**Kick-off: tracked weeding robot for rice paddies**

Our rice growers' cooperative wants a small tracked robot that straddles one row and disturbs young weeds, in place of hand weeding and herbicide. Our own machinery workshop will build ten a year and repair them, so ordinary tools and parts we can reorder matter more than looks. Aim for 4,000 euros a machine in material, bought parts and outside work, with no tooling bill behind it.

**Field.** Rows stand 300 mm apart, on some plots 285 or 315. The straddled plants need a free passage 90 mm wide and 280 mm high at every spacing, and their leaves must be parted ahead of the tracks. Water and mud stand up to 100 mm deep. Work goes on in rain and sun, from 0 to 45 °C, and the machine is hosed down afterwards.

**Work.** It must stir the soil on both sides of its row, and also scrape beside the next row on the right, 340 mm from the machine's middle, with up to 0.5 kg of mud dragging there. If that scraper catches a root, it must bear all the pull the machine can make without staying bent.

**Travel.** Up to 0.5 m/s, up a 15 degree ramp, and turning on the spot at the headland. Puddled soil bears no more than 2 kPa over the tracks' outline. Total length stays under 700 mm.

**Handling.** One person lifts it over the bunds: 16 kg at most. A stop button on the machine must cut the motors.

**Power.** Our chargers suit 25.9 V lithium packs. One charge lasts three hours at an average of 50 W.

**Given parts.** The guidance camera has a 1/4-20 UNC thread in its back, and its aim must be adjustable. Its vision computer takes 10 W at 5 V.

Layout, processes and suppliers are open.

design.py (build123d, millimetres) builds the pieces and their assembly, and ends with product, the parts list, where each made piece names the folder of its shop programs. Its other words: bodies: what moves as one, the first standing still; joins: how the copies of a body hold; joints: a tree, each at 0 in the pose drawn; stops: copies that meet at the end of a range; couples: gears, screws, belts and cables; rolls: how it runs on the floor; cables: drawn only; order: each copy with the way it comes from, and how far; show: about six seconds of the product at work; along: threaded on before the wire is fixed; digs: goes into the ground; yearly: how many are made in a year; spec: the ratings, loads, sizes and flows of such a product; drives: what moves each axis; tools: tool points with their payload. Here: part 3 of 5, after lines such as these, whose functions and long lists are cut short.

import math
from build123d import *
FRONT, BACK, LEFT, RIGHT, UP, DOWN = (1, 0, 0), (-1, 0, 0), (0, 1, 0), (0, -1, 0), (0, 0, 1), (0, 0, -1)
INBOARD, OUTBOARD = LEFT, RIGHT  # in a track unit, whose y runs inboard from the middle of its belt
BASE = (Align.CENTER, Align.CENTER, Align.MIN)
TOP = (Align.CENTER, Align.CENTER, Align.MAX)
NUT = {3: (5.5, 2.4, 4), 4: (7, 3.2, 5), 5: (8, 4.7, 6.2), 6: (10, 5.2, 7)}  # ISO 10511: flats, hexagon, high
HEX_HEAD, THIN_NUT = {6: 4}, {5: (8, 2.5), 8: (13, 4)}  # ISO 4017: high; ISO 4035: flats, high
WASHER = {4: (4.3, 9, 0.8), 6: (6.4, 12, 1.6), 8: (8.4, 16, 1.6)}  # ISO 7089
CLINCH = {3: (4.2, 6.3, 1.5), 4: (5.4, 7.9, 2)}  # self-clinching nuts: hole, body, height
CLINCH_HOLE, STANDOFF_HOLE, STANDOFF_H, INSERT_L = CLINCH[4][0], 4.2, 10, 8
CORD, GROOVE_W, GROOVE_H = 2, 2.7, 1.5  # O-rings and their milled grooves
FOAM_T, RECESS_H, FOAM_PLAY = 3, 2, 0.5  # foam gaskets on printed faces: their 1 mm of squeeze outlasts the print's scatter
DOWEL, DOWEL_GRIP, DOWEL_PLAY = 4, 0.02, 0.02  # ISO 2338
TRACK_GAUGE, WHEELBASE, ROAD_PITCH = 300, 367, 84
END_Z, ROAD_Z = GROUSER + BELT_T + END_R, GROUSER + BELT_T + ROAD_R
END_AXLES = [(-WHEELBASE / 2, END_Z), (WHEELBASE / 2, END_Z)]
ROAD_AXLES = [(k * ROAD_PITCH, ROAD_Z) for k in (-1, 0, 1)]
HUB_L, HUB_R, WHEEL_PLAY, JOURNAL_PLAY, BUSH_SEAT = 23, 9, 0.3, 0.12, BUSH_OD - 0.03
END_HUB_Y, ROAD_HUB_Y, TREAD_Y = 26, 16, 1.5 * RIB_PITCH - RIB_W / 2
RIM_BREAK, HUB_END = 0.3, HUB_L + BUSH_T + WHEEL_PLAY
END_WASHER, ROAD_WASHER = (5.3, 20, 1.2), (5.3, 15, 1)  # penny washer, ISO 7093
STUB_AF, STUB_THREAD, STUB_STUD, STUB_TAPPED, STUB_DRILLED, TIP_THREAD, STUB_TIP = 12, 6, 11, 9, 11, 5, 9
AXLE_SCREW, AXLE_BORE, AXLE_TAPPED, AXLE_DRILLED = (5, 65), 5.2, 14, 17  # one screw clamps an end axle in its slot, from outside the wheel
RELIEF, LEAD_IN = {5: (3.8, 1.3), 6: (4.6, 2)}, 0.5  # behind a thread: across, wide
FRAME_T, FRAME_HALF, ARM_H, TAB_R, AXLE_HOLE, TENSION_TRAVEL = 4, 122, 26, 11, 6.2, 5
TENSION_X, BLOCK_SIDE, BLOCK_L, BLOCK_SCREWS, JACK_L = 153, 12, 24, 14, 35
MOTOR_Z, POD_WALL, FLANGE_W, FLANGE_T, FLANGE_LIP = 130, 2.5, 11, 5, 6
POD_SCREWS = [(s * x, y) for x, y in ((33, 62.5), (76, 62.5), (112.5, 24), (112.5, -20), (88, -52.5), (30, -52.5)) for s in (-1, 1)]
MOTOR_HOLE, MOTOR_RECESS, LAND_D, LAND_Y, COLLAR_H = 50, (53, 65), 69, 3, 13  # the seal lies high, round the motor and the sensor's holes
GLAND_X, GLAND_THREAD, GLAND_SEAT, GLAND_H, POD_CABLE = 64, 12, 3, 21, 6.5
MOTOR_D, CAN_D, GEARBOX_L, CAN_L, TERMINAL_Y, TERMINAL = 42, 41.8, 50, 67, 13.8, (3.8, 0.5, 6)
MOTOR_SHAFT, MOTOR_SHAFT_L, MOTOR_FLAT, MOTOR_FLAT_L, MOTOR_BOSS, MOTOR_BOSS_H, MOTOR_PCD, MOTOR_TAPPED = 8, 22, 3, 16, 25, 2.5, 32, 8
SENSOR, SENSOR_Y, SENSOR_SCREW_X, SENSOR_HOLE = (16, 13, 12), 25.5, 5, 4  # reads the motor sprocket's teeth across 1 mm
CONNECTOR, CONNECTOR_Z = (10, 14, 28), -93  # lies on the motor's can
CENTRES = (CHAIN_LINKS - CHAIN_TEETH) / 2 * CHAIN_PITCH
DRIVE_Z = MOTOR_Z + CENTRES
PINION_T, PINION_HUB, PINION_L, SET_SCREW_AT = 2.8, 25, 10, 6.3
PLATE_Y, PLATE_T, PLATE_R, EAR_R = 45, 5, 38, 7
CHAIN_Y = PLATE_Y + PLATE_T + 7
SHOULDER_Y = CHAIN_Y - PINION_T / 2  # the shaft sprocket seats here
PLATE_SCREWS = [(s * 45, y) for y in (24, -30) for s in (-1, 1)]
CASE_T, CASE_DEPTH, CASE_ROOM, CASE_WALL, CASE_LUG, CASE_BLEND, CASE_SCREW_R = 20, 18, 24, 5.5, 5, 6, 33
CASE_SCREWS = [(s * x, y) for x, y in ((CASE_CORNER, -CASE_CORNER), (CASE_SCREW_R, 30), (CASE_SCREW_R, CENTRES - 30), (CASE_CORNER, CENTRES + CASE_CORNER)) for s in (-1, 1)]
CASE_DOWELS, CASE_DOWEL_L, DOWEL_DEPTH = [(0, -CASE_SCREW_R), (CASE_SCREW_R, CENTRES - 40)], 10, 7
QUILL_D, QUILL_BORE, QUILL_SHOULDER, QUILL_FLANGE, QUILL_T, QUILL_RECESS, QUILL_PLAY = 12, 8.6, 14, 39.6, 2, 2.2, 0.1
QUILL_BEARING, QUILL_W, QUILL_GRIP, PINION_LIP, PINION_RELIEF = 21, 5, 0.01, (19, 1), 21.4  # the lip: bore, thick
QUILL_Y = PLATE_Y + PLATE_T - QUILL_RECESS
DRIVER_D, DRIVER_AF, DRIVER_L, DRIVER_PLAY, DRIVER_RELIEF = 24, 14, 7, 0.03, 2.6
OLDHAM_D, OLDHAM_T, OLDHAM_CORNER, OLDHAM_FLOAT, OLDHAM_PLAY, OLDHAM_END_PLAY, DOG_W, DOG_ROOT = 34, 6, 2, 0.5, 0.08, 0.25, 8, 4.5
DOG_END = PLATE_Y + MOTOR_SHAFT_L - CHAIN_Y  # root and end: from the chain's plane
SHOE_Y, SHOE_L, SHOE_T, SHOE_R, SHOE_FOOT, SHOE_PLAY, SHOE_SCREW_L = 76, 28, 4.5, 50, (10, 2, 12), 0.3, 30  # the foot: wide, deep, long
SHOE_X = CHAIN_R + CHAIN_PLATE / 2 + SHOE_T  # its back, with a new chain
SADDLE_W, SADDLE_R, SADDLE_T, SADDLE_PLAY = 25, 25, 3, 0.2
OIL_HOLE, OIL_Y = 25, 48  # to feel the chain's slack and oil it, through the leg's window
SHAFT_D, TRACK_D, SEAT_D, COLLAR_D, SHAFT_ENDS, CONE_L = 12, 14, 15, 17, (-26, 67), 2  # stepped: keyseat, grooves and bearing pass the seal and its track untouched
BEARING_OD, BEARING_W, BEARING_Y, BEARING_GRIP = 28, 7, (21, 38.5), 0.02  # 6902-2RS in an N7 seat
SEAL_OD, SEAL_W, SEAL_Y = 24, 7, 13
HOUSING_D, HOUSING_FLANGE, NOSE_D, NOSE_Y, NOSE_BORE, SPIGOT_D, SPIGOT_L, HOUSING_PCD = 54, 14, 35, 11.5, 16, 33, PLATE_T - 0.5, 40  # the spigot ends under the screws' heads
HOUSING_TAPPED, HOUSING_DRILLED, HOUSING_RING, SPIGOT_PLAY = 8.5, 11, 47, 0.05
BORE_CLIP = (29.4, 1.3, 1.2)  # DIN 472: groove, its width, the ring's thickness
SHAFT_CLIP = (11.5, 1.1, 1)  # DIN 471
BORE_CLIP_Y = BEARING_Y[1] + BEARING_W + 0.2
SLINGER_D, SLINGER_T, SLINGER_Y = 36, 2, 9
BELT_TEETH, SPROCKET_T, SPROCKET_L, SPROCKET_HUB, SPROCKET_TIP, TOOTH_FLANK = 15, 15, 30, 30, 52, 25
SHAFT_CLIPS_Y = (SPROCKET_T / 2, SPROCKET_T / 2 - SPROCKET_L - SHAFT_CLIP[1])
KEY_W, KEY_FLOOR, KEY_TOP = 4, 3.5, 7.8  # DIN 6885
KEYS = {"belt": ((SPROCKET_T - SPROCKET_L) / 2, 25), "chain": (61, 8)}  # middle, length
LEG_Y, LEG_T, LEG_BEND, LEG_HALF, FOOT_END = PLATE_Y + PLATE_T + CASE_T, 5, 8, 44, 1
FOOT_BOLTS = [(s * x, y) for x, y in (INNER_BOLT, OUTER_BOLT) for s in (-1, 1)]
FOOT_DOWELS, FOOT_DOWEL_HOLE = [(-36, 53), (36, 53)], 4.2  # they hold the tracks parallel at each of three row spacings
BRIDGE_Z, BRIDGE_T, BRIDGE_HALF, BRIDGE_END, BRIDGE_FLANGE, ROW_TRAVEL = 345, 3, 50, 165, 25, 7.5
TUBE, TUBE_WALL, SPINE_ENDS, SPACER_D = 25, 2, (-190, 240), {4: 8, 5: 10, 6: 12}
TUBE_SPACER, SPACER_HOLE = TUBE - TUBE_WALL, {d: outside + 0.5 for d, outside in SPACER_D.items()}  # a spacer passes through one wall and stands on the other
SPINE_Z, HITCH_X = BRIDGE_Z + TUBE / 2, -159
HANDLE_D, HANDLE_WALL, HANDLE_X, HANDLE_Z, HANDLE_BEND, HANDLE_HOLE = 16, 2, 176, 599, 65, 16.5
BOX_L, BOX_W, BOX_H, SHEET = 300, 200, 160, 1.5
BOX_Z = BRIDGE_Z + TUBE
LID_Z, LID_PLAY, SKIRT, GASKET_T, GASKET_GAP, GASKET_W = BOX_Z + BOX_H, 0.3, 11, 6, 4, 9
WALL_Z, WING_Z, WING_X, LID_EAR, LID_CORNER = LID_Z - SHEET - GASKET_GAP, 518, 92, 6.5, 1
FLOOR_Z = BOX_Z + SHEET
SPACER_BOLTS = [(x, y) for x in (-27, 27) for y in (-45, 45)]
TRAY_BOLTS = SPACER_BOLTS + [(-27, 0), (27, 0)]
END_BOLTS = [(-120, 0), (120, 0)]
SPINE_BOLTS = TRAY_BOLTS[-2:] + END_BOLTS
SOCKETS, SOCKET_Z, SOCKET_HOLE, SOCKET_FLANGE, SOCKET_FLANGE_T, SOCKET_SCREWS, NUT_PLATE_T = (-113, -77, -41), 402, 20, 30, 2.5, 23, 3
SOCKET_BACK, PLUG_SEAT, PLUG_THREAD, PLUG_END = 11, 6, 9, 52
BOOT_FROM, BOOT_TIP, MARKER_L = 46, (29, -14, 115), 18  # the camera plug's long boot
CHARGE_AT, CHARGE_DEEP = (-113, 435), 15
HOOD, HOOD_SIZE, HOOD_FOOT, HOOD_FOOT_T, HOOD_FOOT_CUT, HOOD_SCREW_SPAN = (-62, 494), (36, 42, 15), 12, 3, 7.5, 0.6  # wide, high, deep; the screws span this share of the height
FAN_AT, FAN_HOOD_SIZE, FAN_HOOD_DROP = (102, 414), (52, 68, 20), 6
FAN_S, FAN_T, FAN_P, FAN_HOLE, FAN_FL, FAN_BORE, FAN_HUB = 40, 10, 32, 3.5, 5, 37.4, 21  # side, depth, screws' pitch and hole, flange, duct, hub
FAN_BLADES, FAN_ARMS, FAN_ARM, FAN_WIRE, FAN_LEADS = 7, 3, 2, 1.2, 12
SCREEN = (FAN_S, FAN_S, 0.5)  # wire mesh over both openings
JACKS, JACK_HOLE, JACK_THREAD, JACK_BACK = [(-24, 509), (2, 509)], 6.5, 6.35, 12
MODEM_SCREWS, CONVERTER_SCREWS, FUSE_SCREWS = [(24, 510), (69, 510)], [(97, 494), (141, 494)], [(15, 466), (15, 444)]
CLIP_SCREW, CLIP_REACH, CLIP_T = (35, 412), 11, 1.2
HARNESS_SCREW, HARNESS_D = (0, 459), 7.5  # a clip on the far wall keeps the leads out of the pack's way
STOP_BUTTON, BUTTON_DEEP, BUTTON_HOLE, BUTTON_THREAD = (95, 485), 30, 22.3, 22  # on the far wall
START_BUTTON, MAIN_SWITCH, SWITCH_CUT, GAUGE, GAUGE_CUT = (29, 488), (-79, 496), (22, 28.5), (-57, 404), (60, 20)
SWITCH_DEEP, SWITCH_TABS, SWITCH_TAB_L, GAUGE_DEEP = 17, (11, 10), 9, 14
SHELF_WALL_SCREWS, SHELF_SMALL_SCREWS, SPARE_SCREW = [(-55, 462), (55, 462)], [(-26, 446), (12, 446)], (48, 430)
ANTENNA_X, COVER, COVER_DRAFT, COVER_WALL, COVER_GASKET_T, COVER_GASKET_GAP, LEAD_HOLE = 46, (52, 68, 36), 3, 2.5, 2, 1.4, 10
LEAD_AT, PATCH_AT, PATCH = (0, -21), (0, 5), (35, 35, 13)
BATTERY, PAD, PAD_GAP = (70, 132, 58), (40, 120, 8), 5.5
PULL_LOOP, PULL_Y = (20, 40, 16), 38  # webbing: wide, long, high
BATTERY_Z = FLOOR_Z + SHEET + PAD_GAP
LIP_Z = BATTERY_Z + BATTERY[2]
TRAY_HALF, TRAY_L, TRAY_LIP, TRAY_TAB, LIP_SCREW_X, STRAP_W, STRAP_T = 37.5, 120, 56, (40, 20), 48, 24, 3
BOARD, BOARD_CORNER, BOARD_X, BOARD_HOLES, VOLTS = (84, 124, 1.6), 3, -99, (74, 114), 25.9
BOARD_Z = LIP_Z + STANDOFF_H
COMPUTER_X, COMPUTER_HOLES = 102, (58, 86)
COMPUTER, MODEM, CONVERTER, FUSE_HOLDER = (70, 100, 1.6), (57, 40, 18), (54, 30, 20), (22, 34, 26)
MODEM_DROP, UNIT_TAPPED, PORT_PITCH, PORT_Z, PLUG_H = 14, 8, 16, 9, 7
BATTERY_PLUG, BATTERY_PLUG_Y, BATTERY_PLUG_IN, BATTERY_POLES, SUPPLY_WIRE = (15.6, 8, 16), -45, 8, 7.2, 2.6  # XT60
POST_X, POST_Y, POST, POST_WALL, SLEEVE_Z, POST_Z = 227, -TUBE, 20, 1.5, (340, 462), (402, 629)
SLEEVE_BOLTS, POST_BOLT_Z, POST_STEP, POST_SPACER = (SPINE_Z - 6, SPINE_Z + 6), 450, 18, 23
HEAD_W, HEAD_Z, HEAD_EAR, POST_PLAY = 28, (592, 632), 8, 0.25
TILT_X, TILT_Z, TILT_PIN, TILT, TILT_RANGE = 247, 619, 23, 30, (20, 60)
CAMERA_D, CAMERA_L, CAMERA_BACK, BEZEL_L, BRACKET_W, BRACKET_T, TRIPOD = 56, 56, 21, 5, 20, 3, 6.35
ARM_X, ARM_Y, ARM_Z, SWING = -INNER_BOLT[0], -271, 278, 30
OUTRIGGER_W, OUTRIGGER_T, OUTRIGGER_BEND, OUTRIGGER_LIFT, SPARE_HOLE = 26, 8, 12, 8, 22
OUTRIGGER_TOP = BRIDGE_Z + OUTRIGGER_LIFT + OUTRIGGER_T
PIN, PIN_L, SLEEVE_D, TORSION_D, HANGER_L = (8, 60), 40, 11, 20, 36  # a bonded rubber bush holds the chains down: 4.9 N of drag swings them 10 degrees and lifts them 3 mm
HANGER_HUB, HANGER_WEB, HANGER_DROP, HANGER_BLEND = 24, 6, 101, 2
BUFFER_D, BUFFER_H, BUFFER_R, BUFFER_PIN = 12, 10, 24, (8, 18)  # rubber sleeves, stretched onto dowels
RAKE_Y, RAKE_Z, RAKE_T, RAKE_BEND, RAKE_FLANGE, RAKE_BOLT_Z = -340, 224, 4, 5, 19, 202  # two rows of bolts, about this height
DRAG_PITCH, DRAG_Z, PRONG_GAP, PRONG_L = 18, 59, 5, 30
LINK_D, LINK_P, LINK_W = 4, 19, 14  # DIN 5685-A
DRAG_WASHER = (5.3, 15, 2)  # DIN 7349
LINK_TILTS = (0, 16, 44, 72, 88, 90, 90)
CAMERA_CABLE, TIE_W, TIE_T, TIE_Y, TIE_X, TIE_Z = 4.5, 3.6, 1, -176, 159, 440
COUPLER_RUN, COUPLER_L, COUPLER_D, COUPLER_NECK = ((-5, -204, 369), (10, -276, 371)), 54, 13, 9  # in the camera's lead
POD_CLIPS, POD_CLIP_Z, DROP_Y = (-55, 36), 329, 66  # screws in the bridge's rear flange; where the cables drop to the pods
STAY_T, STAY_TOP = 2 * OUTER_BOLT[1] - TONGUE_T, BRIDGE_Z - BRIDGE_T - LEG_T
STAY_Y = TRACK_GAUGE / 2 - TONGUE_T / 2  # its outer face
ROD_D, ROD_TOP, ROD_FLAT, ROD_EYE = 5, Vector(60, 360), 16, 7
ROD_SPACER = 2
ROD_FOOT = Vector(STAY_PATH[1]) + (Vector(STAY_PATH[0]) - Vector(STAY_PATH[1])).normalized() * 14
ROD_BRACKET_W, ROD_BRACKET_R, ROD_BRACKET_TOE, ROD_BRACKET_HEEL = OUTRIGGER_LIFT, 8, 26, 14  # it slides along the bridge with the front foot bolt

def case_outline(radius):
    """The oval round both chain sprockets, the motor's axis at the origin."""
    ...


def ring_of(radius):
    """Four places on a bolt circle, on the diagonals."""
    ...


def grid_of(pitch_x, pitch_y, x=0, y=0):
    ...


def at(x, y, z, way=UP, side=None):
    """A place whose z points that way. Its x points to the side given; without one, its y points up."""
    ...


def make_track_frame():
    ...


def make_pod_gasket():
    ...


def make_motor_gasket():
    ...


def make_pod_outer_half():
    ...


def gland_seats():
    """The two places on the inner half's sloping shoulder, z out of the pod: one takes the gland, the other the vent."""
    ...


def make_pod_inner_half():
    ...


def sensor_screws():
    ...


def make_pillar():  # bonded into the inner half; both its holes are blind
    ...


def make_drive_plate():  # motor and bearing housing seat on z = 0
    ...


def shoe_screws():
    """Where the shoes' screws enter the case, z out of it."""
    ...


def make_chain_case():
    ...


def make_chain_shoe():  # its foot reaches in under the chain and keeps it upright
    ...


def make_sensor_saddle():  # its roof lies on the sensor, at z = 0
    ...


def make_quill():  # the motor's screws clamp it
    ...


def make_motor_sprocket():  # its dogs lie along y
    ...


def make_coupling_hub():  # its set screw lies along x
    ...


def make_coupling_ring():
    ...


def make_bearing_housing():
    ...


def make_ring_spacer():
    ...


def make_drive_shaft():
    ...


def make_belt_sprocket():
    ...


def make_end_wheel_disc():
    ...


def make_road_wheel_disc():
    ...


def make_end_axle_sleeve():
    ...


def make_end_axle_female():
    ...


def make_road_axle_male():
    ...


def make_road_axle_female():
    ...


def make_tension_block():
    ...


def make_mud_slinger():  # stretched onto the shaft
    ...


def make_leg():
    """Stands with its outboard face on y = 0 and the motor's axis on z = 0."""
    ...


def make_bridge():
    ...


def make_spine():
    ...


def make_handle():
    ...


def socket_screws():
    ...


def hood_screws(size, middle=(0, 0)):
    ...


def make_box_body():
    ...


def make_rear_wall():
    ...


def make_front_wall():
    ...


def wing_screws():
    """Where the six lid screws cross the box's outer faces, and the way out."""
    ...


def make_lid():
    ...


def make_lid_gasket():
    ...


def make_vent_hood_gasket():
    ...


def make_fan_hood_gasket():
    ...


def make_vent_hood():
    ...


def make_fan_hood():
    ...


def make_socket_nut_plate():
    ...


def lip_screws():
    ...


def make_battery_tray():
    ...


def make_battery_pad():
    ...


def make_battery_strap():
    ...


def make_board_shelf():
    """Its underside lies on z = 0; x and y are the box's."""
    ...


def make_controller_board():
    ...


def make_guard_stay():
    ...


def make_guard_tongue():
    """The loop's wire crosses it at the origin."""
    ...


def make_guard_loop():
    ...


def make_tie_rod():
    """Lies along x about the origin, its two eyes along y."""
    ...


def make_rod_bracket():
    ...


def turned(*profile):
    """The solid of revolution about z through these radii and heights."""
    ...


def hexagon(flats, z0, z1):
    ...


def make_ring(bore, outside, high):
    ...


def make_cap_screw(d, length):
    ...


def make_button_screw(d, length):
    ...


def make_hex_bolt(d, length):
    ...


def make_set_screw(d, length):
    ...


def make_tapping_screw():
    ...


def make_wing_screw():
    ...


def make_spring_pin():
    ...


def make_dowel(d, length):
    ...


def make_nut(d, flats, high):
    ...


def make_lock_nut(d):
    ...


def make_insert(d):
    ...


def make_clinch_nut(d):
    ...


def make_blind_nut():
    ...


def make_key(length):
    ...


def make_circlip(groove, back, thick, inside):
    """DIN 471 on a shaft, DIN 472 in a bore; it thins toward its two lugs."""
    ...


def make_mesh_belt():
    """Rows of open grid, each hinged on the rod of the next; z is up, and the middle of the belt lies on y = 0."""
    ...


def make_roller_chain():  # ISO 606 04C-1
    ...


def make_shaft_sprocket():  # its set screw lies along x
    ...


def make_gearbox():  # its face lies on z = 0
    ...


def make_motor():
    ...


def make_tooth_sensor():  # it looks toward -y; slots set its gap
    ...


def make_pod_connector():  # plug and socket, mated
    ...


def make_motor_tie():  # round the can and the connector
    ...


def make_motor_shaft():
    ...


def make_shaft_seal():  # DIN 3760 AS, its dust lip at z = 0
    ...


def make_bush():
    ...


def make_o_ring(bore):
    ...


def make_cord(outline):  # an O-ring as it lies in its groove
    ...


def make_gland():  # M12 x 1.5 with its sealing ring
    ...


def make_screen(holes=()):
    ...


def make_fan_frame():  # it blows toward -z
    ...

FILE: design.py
def make_fan_rotor():
    low, high = FAN_ARM + 0.4, FAN_T - 0.5
    tall, tip = high - low - 0.8, FAN_BORE / 2 - 0.012 * FAN_S - 0.1
    with BuildPart() as blade:
        for r, lean in ((FAN_HUB / 2 - 0.6, 48), (tip + 2, 28)):
            c, s = math.cos(math.radians(lean)), math.sin(math.radians(lean))
            half = tall / s / 2 * 0.94
            with BuildSketch(Plane((r, 0, (low + high) / 2), (0, c, s), (1, 0, 0))):
                with BuildLine():
                    ThreePointArc((-half, 0), (0, half * 0.14 + 0.5 + FAN_S / 150), (half, 0))
                    ThreePointArc((half, 0), (0, half * 0.14), (-half, 0))
                make_face()
        loft()
        with Locations((0, 0, (low + high) / 2)):
            Cylinder(tip, high - low, mode=Mode.INTERSECT)
    with BuildPart() as rotor:
        with Locations((0, 0, (low + high) / 2)):
            Cylinder(FAN_HUB / 2, high - low)
        fillet(rotor.edges().group_by(Axis.Z)[-1], FAN_HUB * 0.04)
        for k in range(FAN_BLADES):
            add(blade.part.rotate(Axis.Z, 360 / FAN_BLADES * k))
    return rotor.part


def make_fan_leads():
    start, end = -FAN_HUB / 2 + 0.9, -FAN_S / 2 - FAN_LEADS
    with BuildPart() as leads:
        with Locations(*[Location((x, (start + end) / 2, FAN_WIRE / 2), (90, 0, 0)) for x in (-FAN_WIRE / 2, FAN_WIRE / 2)]):
            Cylinder(FAN_WIRE / 2 - 0.02, start - end)
    return leads.part


def make_vent_plug():
    r = GLAND_THREAD / 2
    with BuildPart() as plug:
        add(turned((0, 7), (7, 7), (7.5, 5), (7.5, 0), (r, 0), (r, -8), (3, -8), (3, 4), (0, 4)))
        add(hexagon(16, 1, 4.5))
    return plug.part


# ---------------------------------------------------------------- bought: electrics, each standing on its wall with z out of the box

def make_socket():
    with BuildPart() as socket:
        with BuildSketch():
            RectangleRounded(SOCKET_FLANGE, SOCKET_FLANGE, 3)
            with GridLocations(SOCKET_SCREWS, SOCKET_SCREWS, 2, 2):
                Circle(1.6, mode=Mode.SUBTRACT)
        extrude(amount=SOCKET_FLANGE_T)
        with Locations((0, 0, -SOCKET_BACK)):
            Cylinder(SOCKET_HOLE / 2, SOCKET_BACK + PLUG_SEAT + PLUG_THREAD, align=BASE)
    return socket.part


def make_plug(cable, boot=False):
    r, nose, bore = SOCKET_HOLE / 2, PLUG_SEAT + PLUG_THREAD, cable / 2 + 0.05
    with BuildPart() as plug:
        add(turned((r, PLUG_SEAT), (13, PLUG_SEAT), (13, 20), (11.5, 22), (10.5, 22), (10.5, 36), (8.5, 39), (8.5, 47), (5.5, PLUG_END), (0, PLUG_END), (0, nose), (r, nose)))
        with Locations((0, 0, PLUG_SEAT + 2)), PolarLocations(14, 12):
            Cylinder(1.8, 10, align=BASE, mode=Mode.SUBTRACT)
        run = Vector(BOOT_TIP) - Vector(0, 0, BOOT_FROM)
        with Locations(Plane(BOOT_TIP, z_dir=run) if boot else Pos(0, 0, PLUG_END)):
            if boot:
                Cone(8, bore + 1, run.length, align=TOP)
            Cylinder(bore, 12, align=TOP, mode=Mode.SUBTRACT)
    return plug.part


def make_charge_socket():  # under its rubber cap
    with BuildPart() as socket:
        Cylinder(14.5, 4, align=BASE)
        fillet(socket.edges().group_by(Axis.Z)[-1], 1.5)
        Cylinder(BUTTON_THREAD / 2, CHARGE_DEEP, align=TOP)
    return socket.part


def make_grommet(hole, bore, wall=SHEET):
    """A bore of 0 is a blind one."""
    r, rim, inner = hole / 2, hole / 2 + 2, hole / 2 - 1.5
    outside = [(inner, -wall - 2), (rim - 1, -wall - 2), (rim, -wall), (r, -wall), (r, 0), (rim, 0), (rim, 1), (rim - 1, 2)]
    return turned(*outside, (bore / 2, 2), (bore / 2, 1), *([] if bore == 2 * inner else [(inner, 1)]))

def make_jack():  # SMA bulkhead
    with BuildPart() as jack:
        add(turned((0, 8), (2.3, 8), (2.3, 10), (JACK_THREAD / 2, 10), (JACK_THREAD / 2, -SHEET), (2, -SHEET), (2, -JACK_BACK), (0, -JACK_BACK)))
        add(hexagon(8, -SHEET - 2, -SHEET))
    return jack.part


def make_button_body(collar):
    with BuildPart() as body:
        add(turned((0, -13), (BUTTON_THREAD / 2, -13), (BUTTON_THREAD / 2, 0), (14.5, 0), (14.5, collar - 1), (13.5, collar), (9, collar), (9, collar - 6), (0, collar - 6)))
        with Locations((0, 0, -13)):
            Box(14, 14, BUTTON_DEEP - 13, align=TOP)
    return body.part


def make_button_head(collar, across, rise, skirt):
    with BuildPart() as head:
        with Locations((0, 0, collar - 1)):
            Cylinder(8.9, rise - collar, align=BASE)
        with Locations((0, 0, rise)):
            Cylinder(across / 2, skirt, align=TOP)
        fillet(head.edges().group_by(Axis.Z)[-1], skirt / 2)
    return head.part


def make_switch_housing():  # y is the long way
    with BuildPart() as housing:
        with BuildSketch():
            RectangleRounded(SWITCH_CUT[0] + 3, SWITCH_CUT[1] + 2.5, 1)
        extrude(amount=2.2)
        Box(SWITCH_CUT[0] - 0.3, SWITCH_CUT[1] - 0.3, SWITCH_DEEP, align=TOP)
        with BuildSketch(Plane.YZ):
            end = SWITCH_CUT[1] / 2 - 0.2
            Polygon((end, -SHEET), (end + 0.7, -SHEET - 0.1), (end, -11), align=None)
            mirror(about=Plane.YZ)
        extrude(amount=5, both=True)
        with Locations((0, 0, -4)):
            Box(SWITCH_CUT[0] - 2, SWITCH_CUT[1] - 2.5, 7, align=BASE, mode=Mode.SUBTRACT)
        with Locations(*[(x, y, -SWITCH_DEEP) for x, y in grid_of(*SWITCH_TABS)]):
            Box(6.3, 0.8, SWITCH_TAB_L, align=TOP)
    return housing.part


def make_switch_rocker():
    half = SWITCH_CUT[1] / 2 - 1.4
    with BuildPart() as rocker:
        with BuildSketch(Plane.YZ):
            Polygon((-half, -2), (0, -4), (half, -2), (half, 2.4), (0, 2.6), (1 - half, 6), (-half, 2), align=None)
        extrude(amount=SWITCH_CUT[0] / 2 - 1.1, both=True)
    return rocker.part


def make_gauge():
    with BuildPart() as gauge:
        with BuildSketch():
            RectangleRounded(GAUGE_CUT[0] + 4, GAUGE_CUT[1] + 4, 1.5)
        extrude(amount=2)
        Box(GAUGE_CUT[0] - 0.3, GAUGE_CUT[1] - 0.3, GAUGE_DEEP, align=TOP)
        with BuildSketch(Plane.XZ):
            end = GAUGE_CUT[0] / 2 - 0.2
            Polygon((end, -SHEET), (end + 0.7, -SHEET - 0.1), (end, -9), align=None)
            mirror(about=Plane.YZ)
        extrude(amount=4, both=True)
        with Locations((0, 0, 2)):
            Box(GAUGE_CUT[0] - 8, GAUGE_CUT[1] - 6, 0.6, mode=Mode.SUBTRACT)
    return gauge.part


def make_wall_unit(size, screws, drop=0):
    """A cased unit on the inside of a wall, held by two screws in its back."""
    with BuildPart() as unit:
        with BuildSketch():
            with Locations((0, -drop)):
                RectangleRounded(*size[:2], 2)
        extrude(amount=-size[2])
        chamfer(unit.faces().sort_by(Axis.Z)[0].edges(), 1)
        with Locations(*about_middle(screws)):
            Cylinder(2, UNIT_TAPPED, align=TOP, mode=Mode.SUBTRACT)
    return unit.part


def middle_of(places):
    return tuple(sum(c) / len(places) for c in zip(*places))


def about_middle(places):
    return [(x - middle_of(places)[0], y - middle_of(places)[1]) for x, y in places]


def make_p_clip(cable):  # the cable runs along y
    t, r = CLIP_T, cable / 2 + 0.05
    with BuildPart() as clip:
        with BuildSketch(Plane.XZ):
            with Locations((0, r + t)):
                Circle(r + t)
            Rectangle(CLIP_REACH + 5, 2 * t, align=Align.MIN)
            with Locations((0, r + t)):
                Circle(r, mode=Mode.SUBTRACT)
        extrude(amount=5, both=True)
        with Locations((CLIP_REACH, 0)):
            Hole(2.2)
    return clip.part


def make_cable_tie(width, height, cables):
    """Drawn round a bar of this section and the cables (x, diameter) that lie on top of it."""
    with BuildSketch() as bundle:
        (x0, d0), (x1, d1) = cables[0], cables[-1]
        top = max(d for _, d in cables)
        Polygon((-width / 2, -height), (width / 2, -height), (width / 2, 0), (x1 + 0.35 * d1, d1 + 0.2), (x0 + 0.35 * d0 + 0.2, top + 0.3), (x0 - 0.35 * d0, top + 0.3), (min(x0 - d0 / 2 - 0.6, -width / 2), d0 / 3), align=None)
    with BuildPart() as tie:
        with BuildSketch():
            add(offset(bundle.sketch, TIE_T, mode=Mode.PRIVATE))
            add(bundle.sketch, mode=Mode.SUBTRACT)
        extrude(amount=TIE_W / 2, both=True)
        with Locations((0, -height)):
            Box(5, 4, TIE_W + 2, align=(Align.CENTER, Align.MAX, Align.CENTER))
    return tie.part


def make_battery():
    with BuildPart() as battery:
        Box(*BATTERY, align=BASE)
        fillet(battery.edges(), 4)
        with Locations((0, BATTERY_PLUG_Y, BATTERY[2])):
            Box(BATTERY_PLUG[0] - 0.04, BATTERY_PLUG[1] - 0.04, BATTERY_PLUG_IN, align=TOP, mode=Mode.SUBTRACT)  # its socket grips the plug
        with BuildSketch(Plane.YZ):
            with Locations((PULL_Y, BATTERY[2])):
                RectangleRounded(PULL_LOOP[1], 2 * PULL_LOOP[2], 12)
                RectangleRounded(PULL_LOOP[1] - 2, 2 * PULL_LOOP[2] - 2, 11, mode=Mode.SUBTRACT)
        extrude(amount=PULL_LOOP[0] / 2, both=True)
    return battery.part


def make_battery_plug():
    with BuildPart() as plug:
        Box(*BATTERY_PLUG, align=BASE)
        chamfer(plug.edges().filter_by(Axis.Z).group_by(Axis.X)[0], 2)
        Box(*BATTERY_PLUG[:2], BATTERY_PLUG_IN, align=TOP)
        with GridLocations(BATTERY_POLES, 0, 2, 1):
            Hole(SUPPLY_WIRE / 2 + 0.1)
    return plug.part


def make_computer():  # carrier board, module under its heat sink, and the ports at -y
    w, l, t = COMPUTER
    with BuildPart() as computer:
        with BuildSketch():
            RectangleRounded(w, l, 3)
            with GridLocations(*COMPUTER_HOLES, 2, 2):
                Circle(1.6, mode=Mode.SUBTRACT)
        extrude(amount=t)
        with Locations((0, 8, t)):
            Box(w - 12, l / 2, 12, align=BASE)
            with GridLocations(6, 0, 10, 1):
                Box(1.5, l / 2, 28, align=BASE)
        with Locations((0, -l / 2, t)), GridLocations(PORT_PITCH, 0, 3, 1):
            Box(14, 17, 15, align=(Align.CENTER, Align.MIN, Align.MIN))
    return computer.part


def make_patch_antenna():
    with BuildPart() as patch:
        Box(*PATCH, align=BASE)
        fillet(patch.edges().filter_by(Axis.Z), 5)
    return patch.part


# ---------------------------------------------------------------- bought: camera and chain arm

def make_camera():  # its back lies on z = 0
    with BuildPart() as camera:
        Cylinder(CAMERA_D / 2, CAMERA_L, align=BASE)
        fillet(camera.edges().group_by(Axis.Z)[0], 6)
        Cylinder(TRIPOD / 2, 8, align=BASE, mode=Mode.SUBTRACT)
    return camera.part


def make_camera_bezel():
    r, front = CAMERA_D / 2, CAMERA_L + BEZEL_L
    return turned((0, CAMERA_L), (r, CAMERA_L), (r, front - 2), (r - 2, front), (r - 7, front), (r - 8, front - 2), (9, front - 2), (7, front - 0.5), (0, front - 0.5))


def make_lead_coupler():  # plug and socket, mated
    r, neck, bore, half = COUPLER_D / 2, COUPLER_NECK / 2, CAMERA_CABLE / 2, COUPLER_L / 2
    return turned((bore, -half), (neck, -half), (r, 4 - half), (r, -4), (neck + 1, -2), (neck, half), (bore, half))


def make_torsion_bush():  # its shell, and the rubber that is bonded to shell and sleeve
    r, bore, half, c = TORSION_D / 2, SLEEVE_D / 2 + 0.03, HANGER_L / 2, LEAD_IN
    end = [(bore, half + 1), (r - 1, half - 1), (r - 1, half), (r - c, half), (r, half - c)]
    return turned(*end, *[(x, -z) for x, z in end[::-1]])


def make_drag_chain(way, curl):
    """Hangs from its bolt at the origin, the first link flat on y and z; the last links curl away on the ground from this bearing."""
    r, slack = (LINK_W - LINK_D) / 2, 1.5
    with BuildPart() as link:
        with BuildSketch(Plane.XZ, mode=Mode.PRIVATE) as middle:
            SlotOverall(LINK_P + LINK_D, 2 * r, rotation=90)
        path = Plane.XZ * middle.sketch_local.face().outer_wire()
        with BuildSketch(Plane(path @ 0, z_dir=path % 0)):
            Circle(LINK_D / 2)
        sweep(path=path)
    hook, links = Vector(0, 0, (LINK_W - 2 * LINK_D) / 2 - 0.5), []
    bearing = Vector(FRONT).rotate(Axis.Z, way)
    across = Vector(FRONT)
    for tilt in LINK_TILTS:
        turn = curl * (tilt == 90)
        bearing, across = bearing.rotate(Axis.Z, turn), across.rotate(Axis.Z, turn)
        along = Vector(DOWN) * math.cos(math.radians(tilt)) + bearing * math.sin(math.radians(tilt))
        flat = across.cross(along).normalized()
        links.append(Location(Plane(hook + along * LINK_P / 2, x_dir=flat, z_dir=along)) * link.part.solid())
        hook, across = hook + along * (LINK_P - slack), flat
    return Part(links)


# ---------------------------------------------------------------- places

UNITS = {"right": Pos(0, -TRACK_GAUGE / 2, 0), "left": Pos(0, TRACK_GAUGE / 2, 0) * Rot(0, 0, 180)}
SIGNS = (-1, 1)  # right, left
FACES = ((-1, OUTBOARD), (1, INBOARD))  # of a track frame


def both(*places):
    """These places in the right track unit, then in the left one."""
    return [unit * place for unit in UNITS.values() for place in places]


def on(place, points, z=0, turn=Rot()):
    return [place * Pos(x, y, z) * turn for x, y in points]


FLIP = Rot(180, 0, 0)
OUTER_HALF, INNER_HALF = at(0, -FRAME_T / 2, MOTOR_Z, OUTBOARD), at(0, FRAME_T / 2, MOTOR_Z, INBOARD)
PLATE = at(0, PLATE_Y, MOTOR_Z, INBOARD)
SHAFT, MOTOR_AXIS = at(0, 0, DRIVE_Z, INBOARD, UP), at(0, 0, MOTOR_Z, INBOARD, UP)  # z counts as the unit's y
MOTORS = [unit * PLATE * Rot(0, 0, 180 * k) for k, unit in enumerate(UNITS.values())]  # both connectors lie toward the rear
GLANDS = [unit * INNER_HALF * gland_seats()[k] for k, unit in enumerate(UNITS.values())]
VENTS = [unit * INNER_HALF * gland_seats()[1 - k] for k, unit in enumerate(UNITS.values())]
MOTOR_PINION, SHAFT_PINION = MOTOR_AXIS * Pos(0, 0, CHAIN_Y), SHAFT * Pos(0, 0, SHOULDER_Y)
DRIVER, SADDLE = MOTOR_PINION * Pos(0, 0, DOG_END - DRIVER_L), PLATE * Pos(0, SENSOR_Y, PLATE_T + SENSOR[2])
CASE = PLATE * Pos(0, 0, PLATE_T)
SHOES = [CASE * Pos(0, SHOE_Y) * Rot(0, 0, turn) * Pos(SHOE_X, 0) for turn in (0, 180)]
END_HUBS = [at(x, s * END_HUB_Y, z, way) for x, z in END_AXLES for s, way in FACES]
ROAD_HUBS = [at(x, s * ROAD_HUB_Y, z, way) for x, z in ROAD_AXLES for s, way in FACES]
HUB_ENDS = (FLIP, Pos(0, 0, HUB_L))
JACK_TIPS = [at(s * (WHEELBASE - STUB_AF) / 2, (FRAME_T + BLOCK_SIDE) / 2, END_Z, (-s, 0, 0)) for s in SIGNS]
FOOT_TOPS = both(*[Pos(x, y, BRIDGE_Z) for x, y in FOOT_BOLTS])
# Under their washers: the bridge, the outrigger, or the left rod bracket
FOOT_SEATS, ARM_SEATS, BRACKET_SEAT = ([FOOT_TOPS[n] * Pos(0, 0, z) for n in bolts] for bolts, z in (((1, 4, 5, 7), 0), ((0, 2, 3), OUTRIGGER_TOP - BRIDGE_Z), ((6,), ROD_BRACKET_W)))

NEAR_WALL, FAR_WALL, REAR_WALL = at(0, -BOX_W / 2, 0, RIGHT), at(0, BOX_W / 2, 0, LEFT), at(-BOX_L / 2, 0, 0, BACK)
SOCKET_SEATS = on(NEAR_WALL, [(x, SOCKET_Z) for x in SOCKETS])
CHARGE_SEAT = NEAR_WALL * Pos(*CHARGE_AT)
STOP_SEAT, FAN_SEAT, HARNESS_SEAT = on(FAR_WALL, [(-x, z) for x, z in (STOP_BUTTON, FAN_AT, HARNESS_SCREW)])
HOOD_SEAT, FAN_HOOD_SEAT = NEAR_WALL * Pos(*HOOD), FAN_SEAT * Pos(0, -FAN_HOOD_DROP)
HOOD_SCREWS = on(HOOD_SEAT, hood_screws(HOOD_SIZE)) + on(FAN_HOOD_SEAT, hood_screws(FAN_HOOD_SIZE))
FAN_SCREWS, FAN_PLACE = on(FAN_SEAT, grid_of(FAN_P, FAN_P)), FAN_SEAT * Pos(0, 0, -SHEET - FAN_T) * Rot(0, 0, 90)
BOOT_END = (SOCKET_SEATS[0] * Pos(BOOT_TIP)).position
BOOT_WAY = (BOOT_END - (SOCKET_SEATS[0] * Pos(0, 0, BOOT_FROM)).position).normalized()
MARKED_RUNS = {"camera": (BOOT_END + BOOT_WAY * 6, Vector(-40, -292, 378)), "left": (Vector(SOCKETS[2], -168, SOCKET_Z), Vector(-2, -275, 388))}
MARKERS = {name: at(*(a + b) / 2, b - a) * Pos(0, 0, -MARKER_L / 2) for name, (a, b) in MARKED_RUNS.items()}
COUPLER = at(*middle_of(COUPLER_RUN), Vector(COUPLER_RUN[1]) - Vector(COUPLER_RUN[0]))
START_SEAT, SWITCH_SEAT, GAUGE_SEAT = on(REAR_WALL, [(-y, z) for y, z in (START_BUTTON, MAIN_SWITCH, GAUGE)])
MODEM_SEAT, CONVERTER_SEAT, FUSE_SEAT = on(NEAR_WALL, [middle_of(p) for p in (MODEM_SCREWS, CONVERTER_SCREWS, FUSE_SCREWS)], -SHEET)
WING_SEATS = [at(x, y, WING_Z, way) for x, y, way in wing_screws()]
COVER_SEAT = Pos(ANTENNA_X, 0, LID_Z)
HEAD_BOLTS = [at(x, POST_Y - HEAD_W / 2, TILT_Z, RIGHT) for x in (TILT_X, TILT_X - TILT_PIN)]
TILTED = Pos(TILT_X, 0, TILT_Z) * Rot(0, TILT, 0)
CAMERA_SEAT = TILTED * at(CAMERA_BACK, 0, 0, FRONT)
PIVOT = at(ARM_X, ARM_Y, ARM_Z, RIGHT)
CLIP_SEATS = [at(-BRIDGE_HALF, POD_CLIPS[0] - CLIP_REACH, POD_CLIP_Z, BACK, LEFT), at(-BRIDGE_HALF, POD_CLIPS[1], POD_CLIP_Z + CLIP_REACH, BACK, DOWN)]
RAKE_X = ARM_X + HANGER_WEB / 2 + RAKE_T  # the chain plate's front face: the drag presses its back onto the hanger
RAKE = at(RAKE_X - RAKE_T, RAKE_Y, RAKE_Z, FRONT)
DRAG_BOLTS = [at(RAKE_X, RAKE_Y + k * DRAG_PITCH, DRAG_Z, FRONT) for k in (1, 0, -1)]
ROD_MIDDLE, ROD_WAY = (ROD_TOP + ROD_FOOT) / 2, (ROD_FOOT.X - ROD_TOP.X, 0, ROD_FOOT.Y - ROD_TOP.Y)


def guard_face(x, z, s, out=0):
    """A place on the outer face of the right or left guard stay, z pointing away from the robot."""
    return at(x, s * (STAY_Y + out), z, (0, s, 0))


if __name__ == "__main__":
    belt, drive_chain = make_mesh_belt(), make_roller_chain()
    frame, outer_half, inner_half = make_track_frame(), make_pod_outer_half(), make_pod_inner_half()
    drive_plate, chain_case, housing, drive_shaft = make_drive_plate(), make_chain_case(), make_bearing_housing(), make_drive_shaft()
    belt_sprocket, slinger, leg, block = make_belt_sprocket(), make_mud_slinger(), make_leg(), make_tension_block()
    end_disc, road_disc, bush = make_end_wheel_disc(), make_road_wheel_disc(), make_bush()
    end_sleeve, end_female, road_male, road_female = make_end_axle_sleeve(), make_end_axle_female(), make_road_axle_male(), make_road_axle_female()
    gearbox, motor, motor_shaft = make_gearbox(), make_motor(), make_motor_shaft()
    motor_pinion, shaft_pinion, quill, driver, oldham = make_motor_sprocket(), make_shaft_sprocket(), make_quill(), make_coupling_hub(), make_coupling_ring()
    shoe, saddle = make_chain_shoe(), make_sensor_saddle()
    inner_ring, outer_ring, ring_spacer = make_ring(SEAT_D, 19.2, BEARING_W), make_ring(19.8, BEARING_OD, BEARING_W), make_ring_spacer()
    quill_inner, quill_outer = make_ring(QUILL_D, 14.9, QUILL_W), make_ring(15.4, QUILL_BEARING, QUILL_W)
    pillar, case_dowel, foot_dowel, oil_plug = make_pillar(), make_dowel(DOWEL, CASE_DOWEL_L), make_dowel(DOWEL, LEG_T + BRIDGE_T), make_grommet(OIL_HOLE, 0, CASE_T - CASE_DEPTH)
    sensor, connector, motor_tie = make_tooth_sensor(), make_pod_connector(), make_motor_tie()
    seal, housing_ring, gland, vent = make_shaft_seal(), make_o_ring(HOUSING_RING), make_gland(), make_vent_plug()
    pod_gasket, motor_gasket, case_cord = make_pod_gasket(), make_motor_gasket(), make_cord(case_outline(CASE_ROOM + CASE_WALL / 2))
    shaft_clip, bore_clip = make_circlip(SHAFT_CLIP[0], 1.8, SHAFT_CLIP[2], False), make_circlip(BORE_CLIP[0], 2.9, BORE_CLIP[2], True)
    keys = {name: make_key(length) for name, (_, length) in KEYS.items()}
    stay, tongue, loop, tie_rod, rod_bracket = make_guard_stay(), make_guard_tongue(), make_guard_loop(), make_tie_rod(), make_rod_bracket()
    socket, plug, jack, pod_clip = make_socket(), make_plug(POD_CABLE), make_jack(), make_p_clip(POD_CABLE)
    buffer, buffer_pin = make_ring(BUFFER_PIN[0] - 0.5, BUFFER_D, BUFFER_H), make_dowel(*BUFFER_PIN)
    cap = {size: make_cap_screw(*size) for size in ((4, 8), (4, 12), (4, 16), (4, 20), (4, 30), (4, 35), (4, 40), (4, 60), (5, 12), (5, 20), AXLE_SCREW)}
    hex_bolt = {size: make_hex_bolt(*size) for size in ((6, 20), (6, 30), (6, 35))}
    button = {size: make_button_screw(*size) for size in ((3, 8), (3, 10), (3, 20), (4, 8), (4, 12), (5, 35), (5, 40))}
    lock_nut, insert = {d: make_lock_nut(d) for d in NUT}, make_insert(4)
    washer, end_washer, road_washer = {d: make_ring(*sizes) for d, sizes in WASHER.items()}, make_ring(*END_WASHER), make_ring(*ROAD_WASHER)
    set_screw = {size: make_set_screw(*size) for size in ((4, 5), (4, 8), (5, SHOE_SCREW_L), (5, JACK_L))}
    thin_nut, spring_pin = {d: make_nut(d, *sizes) for d, sizes in THIN_NUT.items()}, make_spring_pin()
    gland_nut, button_nut, jack_nut = make_nut(GLAND_THREAD, 17, 5), make_ring(BUTTON_THREAD, 29, 6), make_nut(JACK_THREAD, 8, 1.6)
    clinch_nut, standoff, wing_screw, tapping_screw = {d: make_clinch_nut(d) for d in CLINCH}, make_ring(3, STANDOFF_HOLE, STANDOFF_H), make_wing_screw(), make_tapping_screw()
    box_spacer, spine_spacer = (make_ring(5.3, SPACER_D[5], length) for length in (TUBE, TUBE_SPACER))
    arm_spacer = make_ring(6.3, SPACER_D[6], OUTRIGGER_LIFT)
    tube_spacer, post_spacer, rod_spacer = (make_ring(4.3, SPACER_D[4], length) for length in (TUBE_SPACER, POST_SPACER, ROD_SPACER))
    drag_washer, blind_nut = make_ring(*DRAG_WASHER), make_blind_nut()

    assembly = Compound(children=[
        Pos(0, 0, BRIDGE_Z) * make_bridge(),  # Bridge-1
        *[p * frame for p in both(at(0, FRAME_T / 2, MOTOR_Z, OUTBOARD))],  # Track frame
        *[p * outer_half for p in both(OUTER_HALF)],  # Pod outer half
        *[p * inner_half for p in both(INNER_HALF)],  # Pod inner half
        *[p * pod_gasket for p in both(*[half * Pos(0, 0, RECESS_H - FOAM_T) for half in (OUTER_HALF, INNER_HALF)])],  # Pod gasket
        *[p * insert for p in both(*on(INNER_HALF, POD_SCREWS, turn=FLIP))],  # Pod insert
        *[p * washer[4] for p in both(*on(OUTER_HALF, POD_SCREWS, FLANGE_T))],  # Pod washer
        *[p * cap[4, 16] for p in both(*on(OUTER_HALF, POD_SCREWS, FLANGE_T + WASHER[4][2]))],  # Pod screw
        *[p * motor_gasket for p in both(PLATE * Pos(0, LAND_Y, -RECESS_H))],  # Motor gasket
        *[p * gland for p in GLANDS],  # Cable gland
        *[p * vent for p in VENTS],  # Vent plug
        *[p * Pos(0, 0, -GLAND_SEAT) * FLIP * gland_nut for p in GLANDS + VENTS],  # Gland nut
        *[p * drive_plate for p in both(PLATE)],  # Drive plate
        *[p * pillar for p in both(*on(INNER_HALF, PLATE_SCREWS))],  # Pillar
        *[p * cap[5, 12] for p in both(*on(OUTER_HALF, PLATE_SCREWS))],  # Frame screw
        *[p * cap[5, 12] for p in both(*on(PLATE, PLATE_SCREWS, PLATE_T))],  # Plate screw
        *[p * gearbox for p in MOTORS],  # Gearbox
        *[p * motor for p in MOTORS],  # Motor
        *[p * motor_shaft for p in both(MOTOR_AXIS * Pos(0, 0, PLATE_Y))],  # Motor shaft
        *[p * quill for p in both(at(0, QUILL_Y, MOTOR_Z, INBOARD))],  # Quill
        *[p * button[4, 12] for p in both(*on(CASE, ring_of(MOTOR_PCD / 2), QUILL_T - QUILL_RECESS))],  # Motor screw
        *[p * Pos((CAN_D + CONNECTOR[0]) / 2, 0, CONNECTOR_Z) * connector for p in MOTORS],  # Pod connector
        *[p * Pos(0, 0, CONNECTOR_Z) * motor_tie for p in MOTORS],  # Motor tie
        *[p * sensor for p in both(PLATE * Pos(0, SENSOR_Y, PLATE_T))],  # Tooth sensor
        *[p * saddle for p in both(SADDLE)],  # Sensor saddle
        *[p * button[3, 20] for p in both(*on(CASE, sensor_screws(), SENSOR[2] + SADDLE_T))],  # Sensor screw
        *[p * quill_inner for p in both(MOTOR_PINION * Pos(0, 0, -QUILL_W / 2))],  # Quill inner ring
        *[p * quill_outer for p in both(MOTOR_PINION * Pos(0, 0, -QUILL_W / 2))],  # Quill outer ring
        *[p * motor_pinion for p in both(MOTOR_PINION)],  # Motor sprocket
        *[p * driver for p in both(DRIVER)],  # Coupling hub
        *[p * set_screw[4, 8] for p in both(DRIVER * at(MOTOR_FLAT + 8, 0, DRIVER_L / 2, FRONT))],  # Motor set screw
        *[p * oldham for p in both(MOTOR_PINION * Pos(0, 0, DOG_ROOT + OLDHAM_END_PLAY))],  # Coupling ring
        *[p * shoe for p in both(*SHOES)],  # Chain shoe
        *[p * at(SHOE_SCREW_L, 0, CHAIN_Y - PLATE_Y - PLATE_T, FRONT) * set_screw[5, SHOE_SCREW_L] for p in both(*SHOES)],  # Shoe screw
        *[p * thin_nut[5] for p in both(*[CASE * seat for seat in shoe_screws()])],  # Shoe nut
        *[p * drive_chain for p in both(at(0, CHAIN_Y, MOTOR_Z, INBOARD))],  # Drive chain
        *[p * shaft_pinion for p in both(SHAFT_PINION)],  # Shaft sprocket
        *[p * set_screw[4, 5] for p in both(SHAFT_PINION * at(KEY_FLOOR + KEY_W + 5, 0, SET_SCREW_AT, FRONT))],  # Shaft set screw
        *[p * housing for p in both(at(0, PLATE_Y, DRIVE_Z, OUTBOARD))],  # Bearing housing
        *[p * housing_ring for p in both(PLATE * Pos(0, CENTRES, GROOVE_H - CORD / 2))],  # Housing O-ring
        *[p * button[4, 12] for p in both(*on(PLATE * Pos(0, CENTRES), ring_of(HOUSING_PCD / 2), PLATE_T))],  # Housing screw
        *[p * drive_shaft for p in both(SHAFT)],  # Drive shaft
        *[p * inner_ring for p in both(*[SHAFT * Pos(0, 0, y) for y in BEARING_Y])],  # Bearing inner ring
        *[p * outer_ring for p in both(*[SHAFT * Pos(0, 0, y) for y in BEARING_Y])],  # Bearing outer ring
        *[p * ring_spacer for p in both(SHAFT * Pos(0, 0, BEARING_Y[0] + BEARING_W))],  # Ring spacer
        *[p * seal for p in both(SHAFT * Pos(0, 0, SEAL_Y))],  # Shaft seal
        *[p * bore_clip for p in both(SHAFT * Pos(0, 0, BORE_CLIP_Y + 0.05))],  # Bore circlip
        *[p * slinger for p in both(SHAFT * Pos(0, 0, SLINGER_Y))],  # Mud slinger
        *[p * shaft_clip for p in both(*[SHAFT * Pos(0, 0, y + 0.05) for y in SHAFT_CLIPS_Y])],  # Shaft circlip

        *[p * keys["chain"] for p in both(SHAFT * at(KEY_FLOOR, 0, KEYS["chain"][0], FRONT, UP))],  # Short key
        *[p * keys["belt"] for p in both(SHAFT * at(KEY_FLOOR, 0, KEYS["belt"][0], FRONT, UP))],  # Long key
        *[p * belt_sprocket for p in both(at(0, SPROCKET_T / 2, DRIVE_Z, OUTBOARD, UP))],  # Belt sprocket
        *[p * chain_case for p in both(CASE)],  # Chain case
        *[p * case_cord for p in both(PLATE * Pos(0, 0, PLATE_T + GROOVE_H - CORD / 2))],  # Case cord
        *[p * case_dowel for p in both(*on(PLATE, CASE_DOWELS))],  # Case dowel
        *[p * oil_plug for p in both(CASE * Pos(0, OIL_Y, CASE_T))],  # Oil plug
        *[p * leg for p in both(Pos(0, LEG_Y, MOTOR_Z))],  # Leg
        *[p * foot_dowel for p in both(*[Pos(x, y, BRIDGE_Z - BRIDGE_T - LEG_T) for x, y in FOOT_DOWELS])],  # Foot dowel
        *[p * cap[4, 30] for p in both(*on(PLATE, CASE_SCREWS, PLATE_T + CASE_T + LEG_T))],  # Case screw
        *[p * block for p in both(*[at(s * TENSION_X, FRAME_T / 2, END_Z, INBOARD) for s in SIGNS])],  # Tension block
        *[p * cap[4, 16] for p in both(*on(at(0, -FRAME_T / 2, END_Z, OUTBOARD), grid_of(2 * TENSION_X, BLOCK_SCREWS)))],  # Block screw
        *[p * Pos(0, 0, JACK_L) * set_screw[5, JACK_L] for p in both(*JACK_TIPS)],  # Jack screw
        *[p * end_sleeve for p in both(*[at(x, -FRAME_T / 2, z, OUTBOARD, UP) for x, z in END_AXLES])],  # End axle sleeve
        *[p * end_female for p in both(*[at(x, FRAME_T / 2, z, INBOARD, UP) for x, z in END_AXLES])],  # End axle female
        *[p * road_male for p in both(*[at(x, -FRAME_T / 2, z, OUTBOARD, UP) for x, z in ROAD_AXLES])],  # Road axle male
        *[p * road_female for p in both(*[at(x, FRAME_T / 2, z, INBOARD, UP) for x, z in ROAD_AXLES])],  # Road axle female
        *[p * end_disc for p in both(*END_HUBS)],  # End wheel disc
        *[p * end * bush for p in both(*END_HUBS) for end in HUB_ENDS],  # End bush
        *[p * Pos(0, 0, HUB_END) * end_washer for p in both(*END_HUBS)],  # End washer
        *[p * Pos(0, 0, HUB_END + END_WASHER[2]) * cap[AXLE_SCREW] for p in both(*END_HUBS[::2])],  # Axle screw
        *[p * Pos(0, 0, HUB_END + END_WASHER[2]) * lock_nut[TIP_THREAD] for p in both(*END_HUBS[1::2])],  # End nut
        *[p * road_disc for p in both(*ROAD_HUBS)],  # Road wheel disc
        *[p * end * bush for p in both(*ROAD_HUBS) for end in HUB_ENDS],  # Road bush
        *[p * Pos(0, 0, HUB_END) * road_washer for p in both(*ROAD_HUBS)],  # Road washer
        *[p * Pos(0, 0, HUB_END + ROAD_WASHER[2]) * lock_nut[TIP_THREAD] for p in both(*ROAD_HUBS)],  # Road nut
        *[p * belt for p in UNITS.values()],  # Mesh belt
        *[p * washer[6] for p in FOOT_SEATS + ARM_SEATS + BRACKET_SEAT],  # Foot washer
        *[p * Pos(0, 0, WASHER[6][2]) * hex_bolt[6, 20] for p in FOOT_SEATS],  # Foot bolt
        *[p * lock_nut[6] for p in both(*on(Pos(0, 0, STAY_TOP), FOOT_BOLTS[:2], turn=FLIP))],  # Foot nut

        Pos(0, 0, SPINE_Z) * make_spine(),  # Spine-1
        Pos(0, 0, BRIDGE_Z) * make_handle(),  # Handle-1
        *[at(s * HANDLE_X, 0, SPINE_Z, RIGHT) * spring_pin for s in SIGNS],  # Handle pin
        at(HITCH_X, TUBE_WALL - TUBE / 2, SPINE_Z, LEFT) * make_ring(6.3, SPACER_D[6], TUBE_SPACER),  # Hitch spacer-1
        at(HITCH_X, -TUBE / 2, SPINE_Z, RIGHT) * washer[6],  # Hitch washer-1
        at(HITCH_X, -TUBE / 2 - WASHER[6][2], SPINE_Z, RIGHT) * hex_bolt[6, 35],  # Hitch bolt-1
        at(HITCH_X, TUBE / 2, SPINE_Z, LEFT) * lock_nut[6],  # Hitch nut-1
        *[Pos(x, y, BRIDGE_Z + TUBE_WALL) * spine_spacer for x, y in SPINE_BOLTS],  # Spine spacer
        *[Pos(x, y, BRIDGE_Z) * box_spacer for x, y in SPACER_BOLTS],  # Box spacer
        *[Pos(x, y, FLOOR_Z + SHEET) * button[5, 40] for x, y in TRAY_BOLTS],  # Tray bolt
        *[Pos(x, y, BRIDGE_Z - BRIDGE_T) * FLIP * lock_nut[5] for x, y in TRAY_BOLTS],  # Tray nut
        *[Pos(x, y, FLOOR_Z) * button[5, 35] for x, y in END_BOLTS],  # Floor bolt
        *[Pos(x, y, BRIDGE_Z) * FLIP * lock_nut[5] for x, y in END_BOLTS],  # Floor nut

        Pos(0, 0, BOX_Z) * make_box_body(),  # Box body-1
        at(-BOX_L / 2, 0, BOX_Z, FRONT) * make_rear_wall(),  # Rear wall-1
        at(BOX_L / 2, 0, BOX_Z, BACK) * make_front_wall(),  # Front wall-1
        Pos(0, 0, LID_Z) * make_lid(),  # Lid-1
        Pos(0, 0, LID_Z - SHEET - GASKET_T) * make_lid_gasket(),  # Lid gasket-1
        *[p * Pos(0, 0, -SHEET) * FLIP * blind_nut for p in WING_SEATS],  # Wall nut
        *[p * Pos(0, 0, LID_PLAY + SHEET) * wing_screw for p in WING_SEATS],  # Lid screw
        HOOD_SEAT * make_vent_hood(),  # Vent hood-1
        HOOD_SEAT * make_vent_hood_gasket(),  # Vent hood gasket-1
        NEAR_WALL * Pos(*HOOD, -SHEET) * FLIP * make_screen(),  # Vent screen-1
        FAN_HOOD_SEAT * make_fan_hood(),  # Fan hood-1
        FAN_HOOD_SEAT * make_fan_hood_gasket(),  # Fan hood gasket-1
        FAN_SEAT * make_screen(grid_of(FAN_P, FAN_P)),  # Fan screen-1
        FAN_PLACE * make_fan_frame(),  # Fan frame-1
        FAN_PLACE * make_fan_rotor(),  # Fan rotor-1
        FAN_PLACE * make_fan_leads(),  # Fan leads-1
        *[p * Pos(0, 0, SCREEN[2]) * button[3, 20] for p in FAN_SCREWS],  # Fan screw
        *[p * Pos(0, 0, -SHEET - FAN_T) * FLIP * lock_nut[3] for p in FAN_SCREWS],  # Fan nut
        *[p * Pos(0, 0, HOOD_FOOT_T) * button[3, 10] for p in HOOD_SCREWS],  # Hood screw
        *[p * Pos(0, 0, -SHEET) * FLIP * lock_nut[3] for p in HOOD_SCREWS],  # Hood nut
        SOCKET_SEATS[0] * socket,  # Camera socket-1
        SOCKET_SEATS[1] * socket,  # Right socket-1
        SOCKET_SEATS[2] * socket,  # Left socket-1
        SOCKET_SEATS[0] * make_plug(CAMERA_CABLE, boot=True),  # Camera plug-1
        SOCKET_SEATS[1] * plug,  # Right plug-1
        SOCKET_SEATS[2] * plug,  # Left plug-1
        MARKERS["camera"] * make_ring(CAMERA_CABLE, CAMERA_CABLE + 2.5, MARKER_L),  # Camera cable marker-1
        MARKERS["left"] * make_ring(POD_CABLE, POD_CABLE + 2.5, MARKER_L),  # Left cable marker-1
        COUPLER * make_lead_coupler(),  # Camera lead coupler-1
        SOCKET_SEATS[1] * Pos(0, 0, -SHEET - NUT_PLATE_T) * make_socket_nut_plate(),  # Socket nut plate-1
        *[p * button[3, 8] for p in on(NEAR_WALL, socket_screws(), SOCKET_FLANGE_T)],  # Socket screw
        CHARGE_SEAT * make_charge_socket(),  # Charge socket-1
        CHARGE_SEAT * Pos(0, 0, -SHEET) * FLIP * button_nut,  # Charge socket nut-1
        *[p * jack for p in on(NEAR_WALL, JACKS)],  # Antenna jack
        *[p * jack_nut for p in on(NEAR_WALL, JACKS)],  # Antenna jack nut
        MODEM_SEAT * make_wall_unit(MODEM, MODEM_SCREWS, MODEM_DROP),  # Modem-1
        CONVERTER_SEAT * make_wall_unit(CONVERTER, CONVERTER_SCREWS),  # Converter-1
        FUSE_SEAT * make_wall_unit(FUSE_HOLDER, FUSE_SCREWS),  # Fuse holder-1
        *[p * button[4, 8] for p in on(NEAR_WALL, MODEM_SCREWS + CONVERTER_SCREWS + FUSE_SCREWS)],  # Unit screw
        at(CLIP_SCREW[0], SHEET - BOX_W / 2, CLIP_SCREW[1] + CLIP_REACH, LEFT, DOWN) * make_p_clip(CAMERA_CABLE),  # Cable clip-1
        at(HARNESS_SCREW[0], BOX_W / 2 - SHEET, HARNESS_SCREW[1] + CLIP_REACH, RIGHT, DOWN) * make_p_clip(HARNESS_D),  # Harness clip-1
        *[p * button[4, 12] for p in (NEAR_WALL * Pos(*CLIP_SCREW), HARNESS_SEAT)],  # Clip screw
        *[p * Pos(0, 0, -SHEET - 2 * CLIP_T) * FLIP * lock_nut[4] for p in (NEAR_WALL * Pos(*CLIP_SCREW), HARNESS_SEAT)],  # Clip nut
        STOP_SEAT * make_button_body(11),  # Stop button body-1
        STOP_SEAT * make_button_head(11, 30, 39, 19),  # Stop button head-1
        STOP_SEAT * Pos(0, 0, -SHEET) * FLIP * button_nut,  # Stop button nut-1
        START_SEAT * make_button_body(3),  # Start button body-1
        START_SEAT * make_button_head(3, 22, 7, 3),  # Start button head-1
        START_SEAT * Pos(0, 0, -SHEET) * FLIP * button_nut,  # Start button nut-1
        SWITCH_SEAT * make_switch_housing(),  # Main switch housing-1
        SWITCH_SEAT * make_switch_rocker(),  # Main switch rocker-1
        GAUGE_SEAT * make_gauge(),  # Battery gauge-1
        Pos(0, 0, FLOOR_Z) * make_battery_tray(),  # Battery tray-1
        *[Pos(x, y, LIP_Z - SHEET) * FLIP * clinch_nut[4] for x, y in lip_screws()],  # Lip nut
        Pos(0, 0, FLOOR_Z + SHEET) * make_battery_pad(),  # Battery pad-1
        Pos(0, 0, BATTERY_Z) * make_battery(),  # Battery-1
        Pos(0, BATTERY_PLUG_Y, LIP_Z) * make_battery_plug(),  # Battery plug-1
        Pos(0, 0, LIP_Z) * make_battery_strap(),  # Battery strap-1
        *[Pos(x, y, LIP_Z + STRAP_T) * cap[4, 8] for x, y in lip_screws()[:2]],  # Strap screw
        Pos(0, 0, LIP_Z) * make_board_shelf(),  # Board shelf-1
        *[Pos(x, y, LIP_Z + SHEET) * button[4, 8] for x, y in lip_screws()[2:]],  # Shelf screw
        *[at(2 * SHEET - BOX_L / 2, y, z, FRONT) * clinch_nut[4] for y, z in SHELF_WALL_SCREWS],  # Shelf nut
        *[at(-BOX_L / 2, y, z, BACK) * button[4, 8] for y, z in SHELF_WALL_SCREWS],  # Shelf wall screw
        *[at(2 * SHEET - BOX_L / 2, y, z, FRONT) * clinch_nut[3] for y, z in SHELF_SMALL_SCREWS],  # Small shelf nut
        *[at(-BOX_L / 2, y, z, BACK) * button[3, 8] for y, z in (*SHELF_SMALL_SCREWS, SPARE_SCREW)],  # Rear screw
        at(SHEET - BOX_L / 2, *SPARE_SCREW, FRONT) * lock_nut[3],  # Rear nut-1
        *[Pos(x, y, LIP_Z) * standoff for x, y in grid_of(*BOARD_HOLES, BOARD_X)],  # Board standoff
        Pos(BOARD_X, 0, BOARD_Z) * make_controller_board(),  # Controller board-1
        *[Pos(x, y, BOARD_Z + BOARD[2]) * button[3, 8] for x, y in grid_of(*BOARD_HOLES, BOARD_X)],  # Board screw
        *[Pos(x, y, BOX_Z) * standoff for x, y in grid_of(*COMPUTER_HOLES, COMPUTER_X)],  # Computer standoff
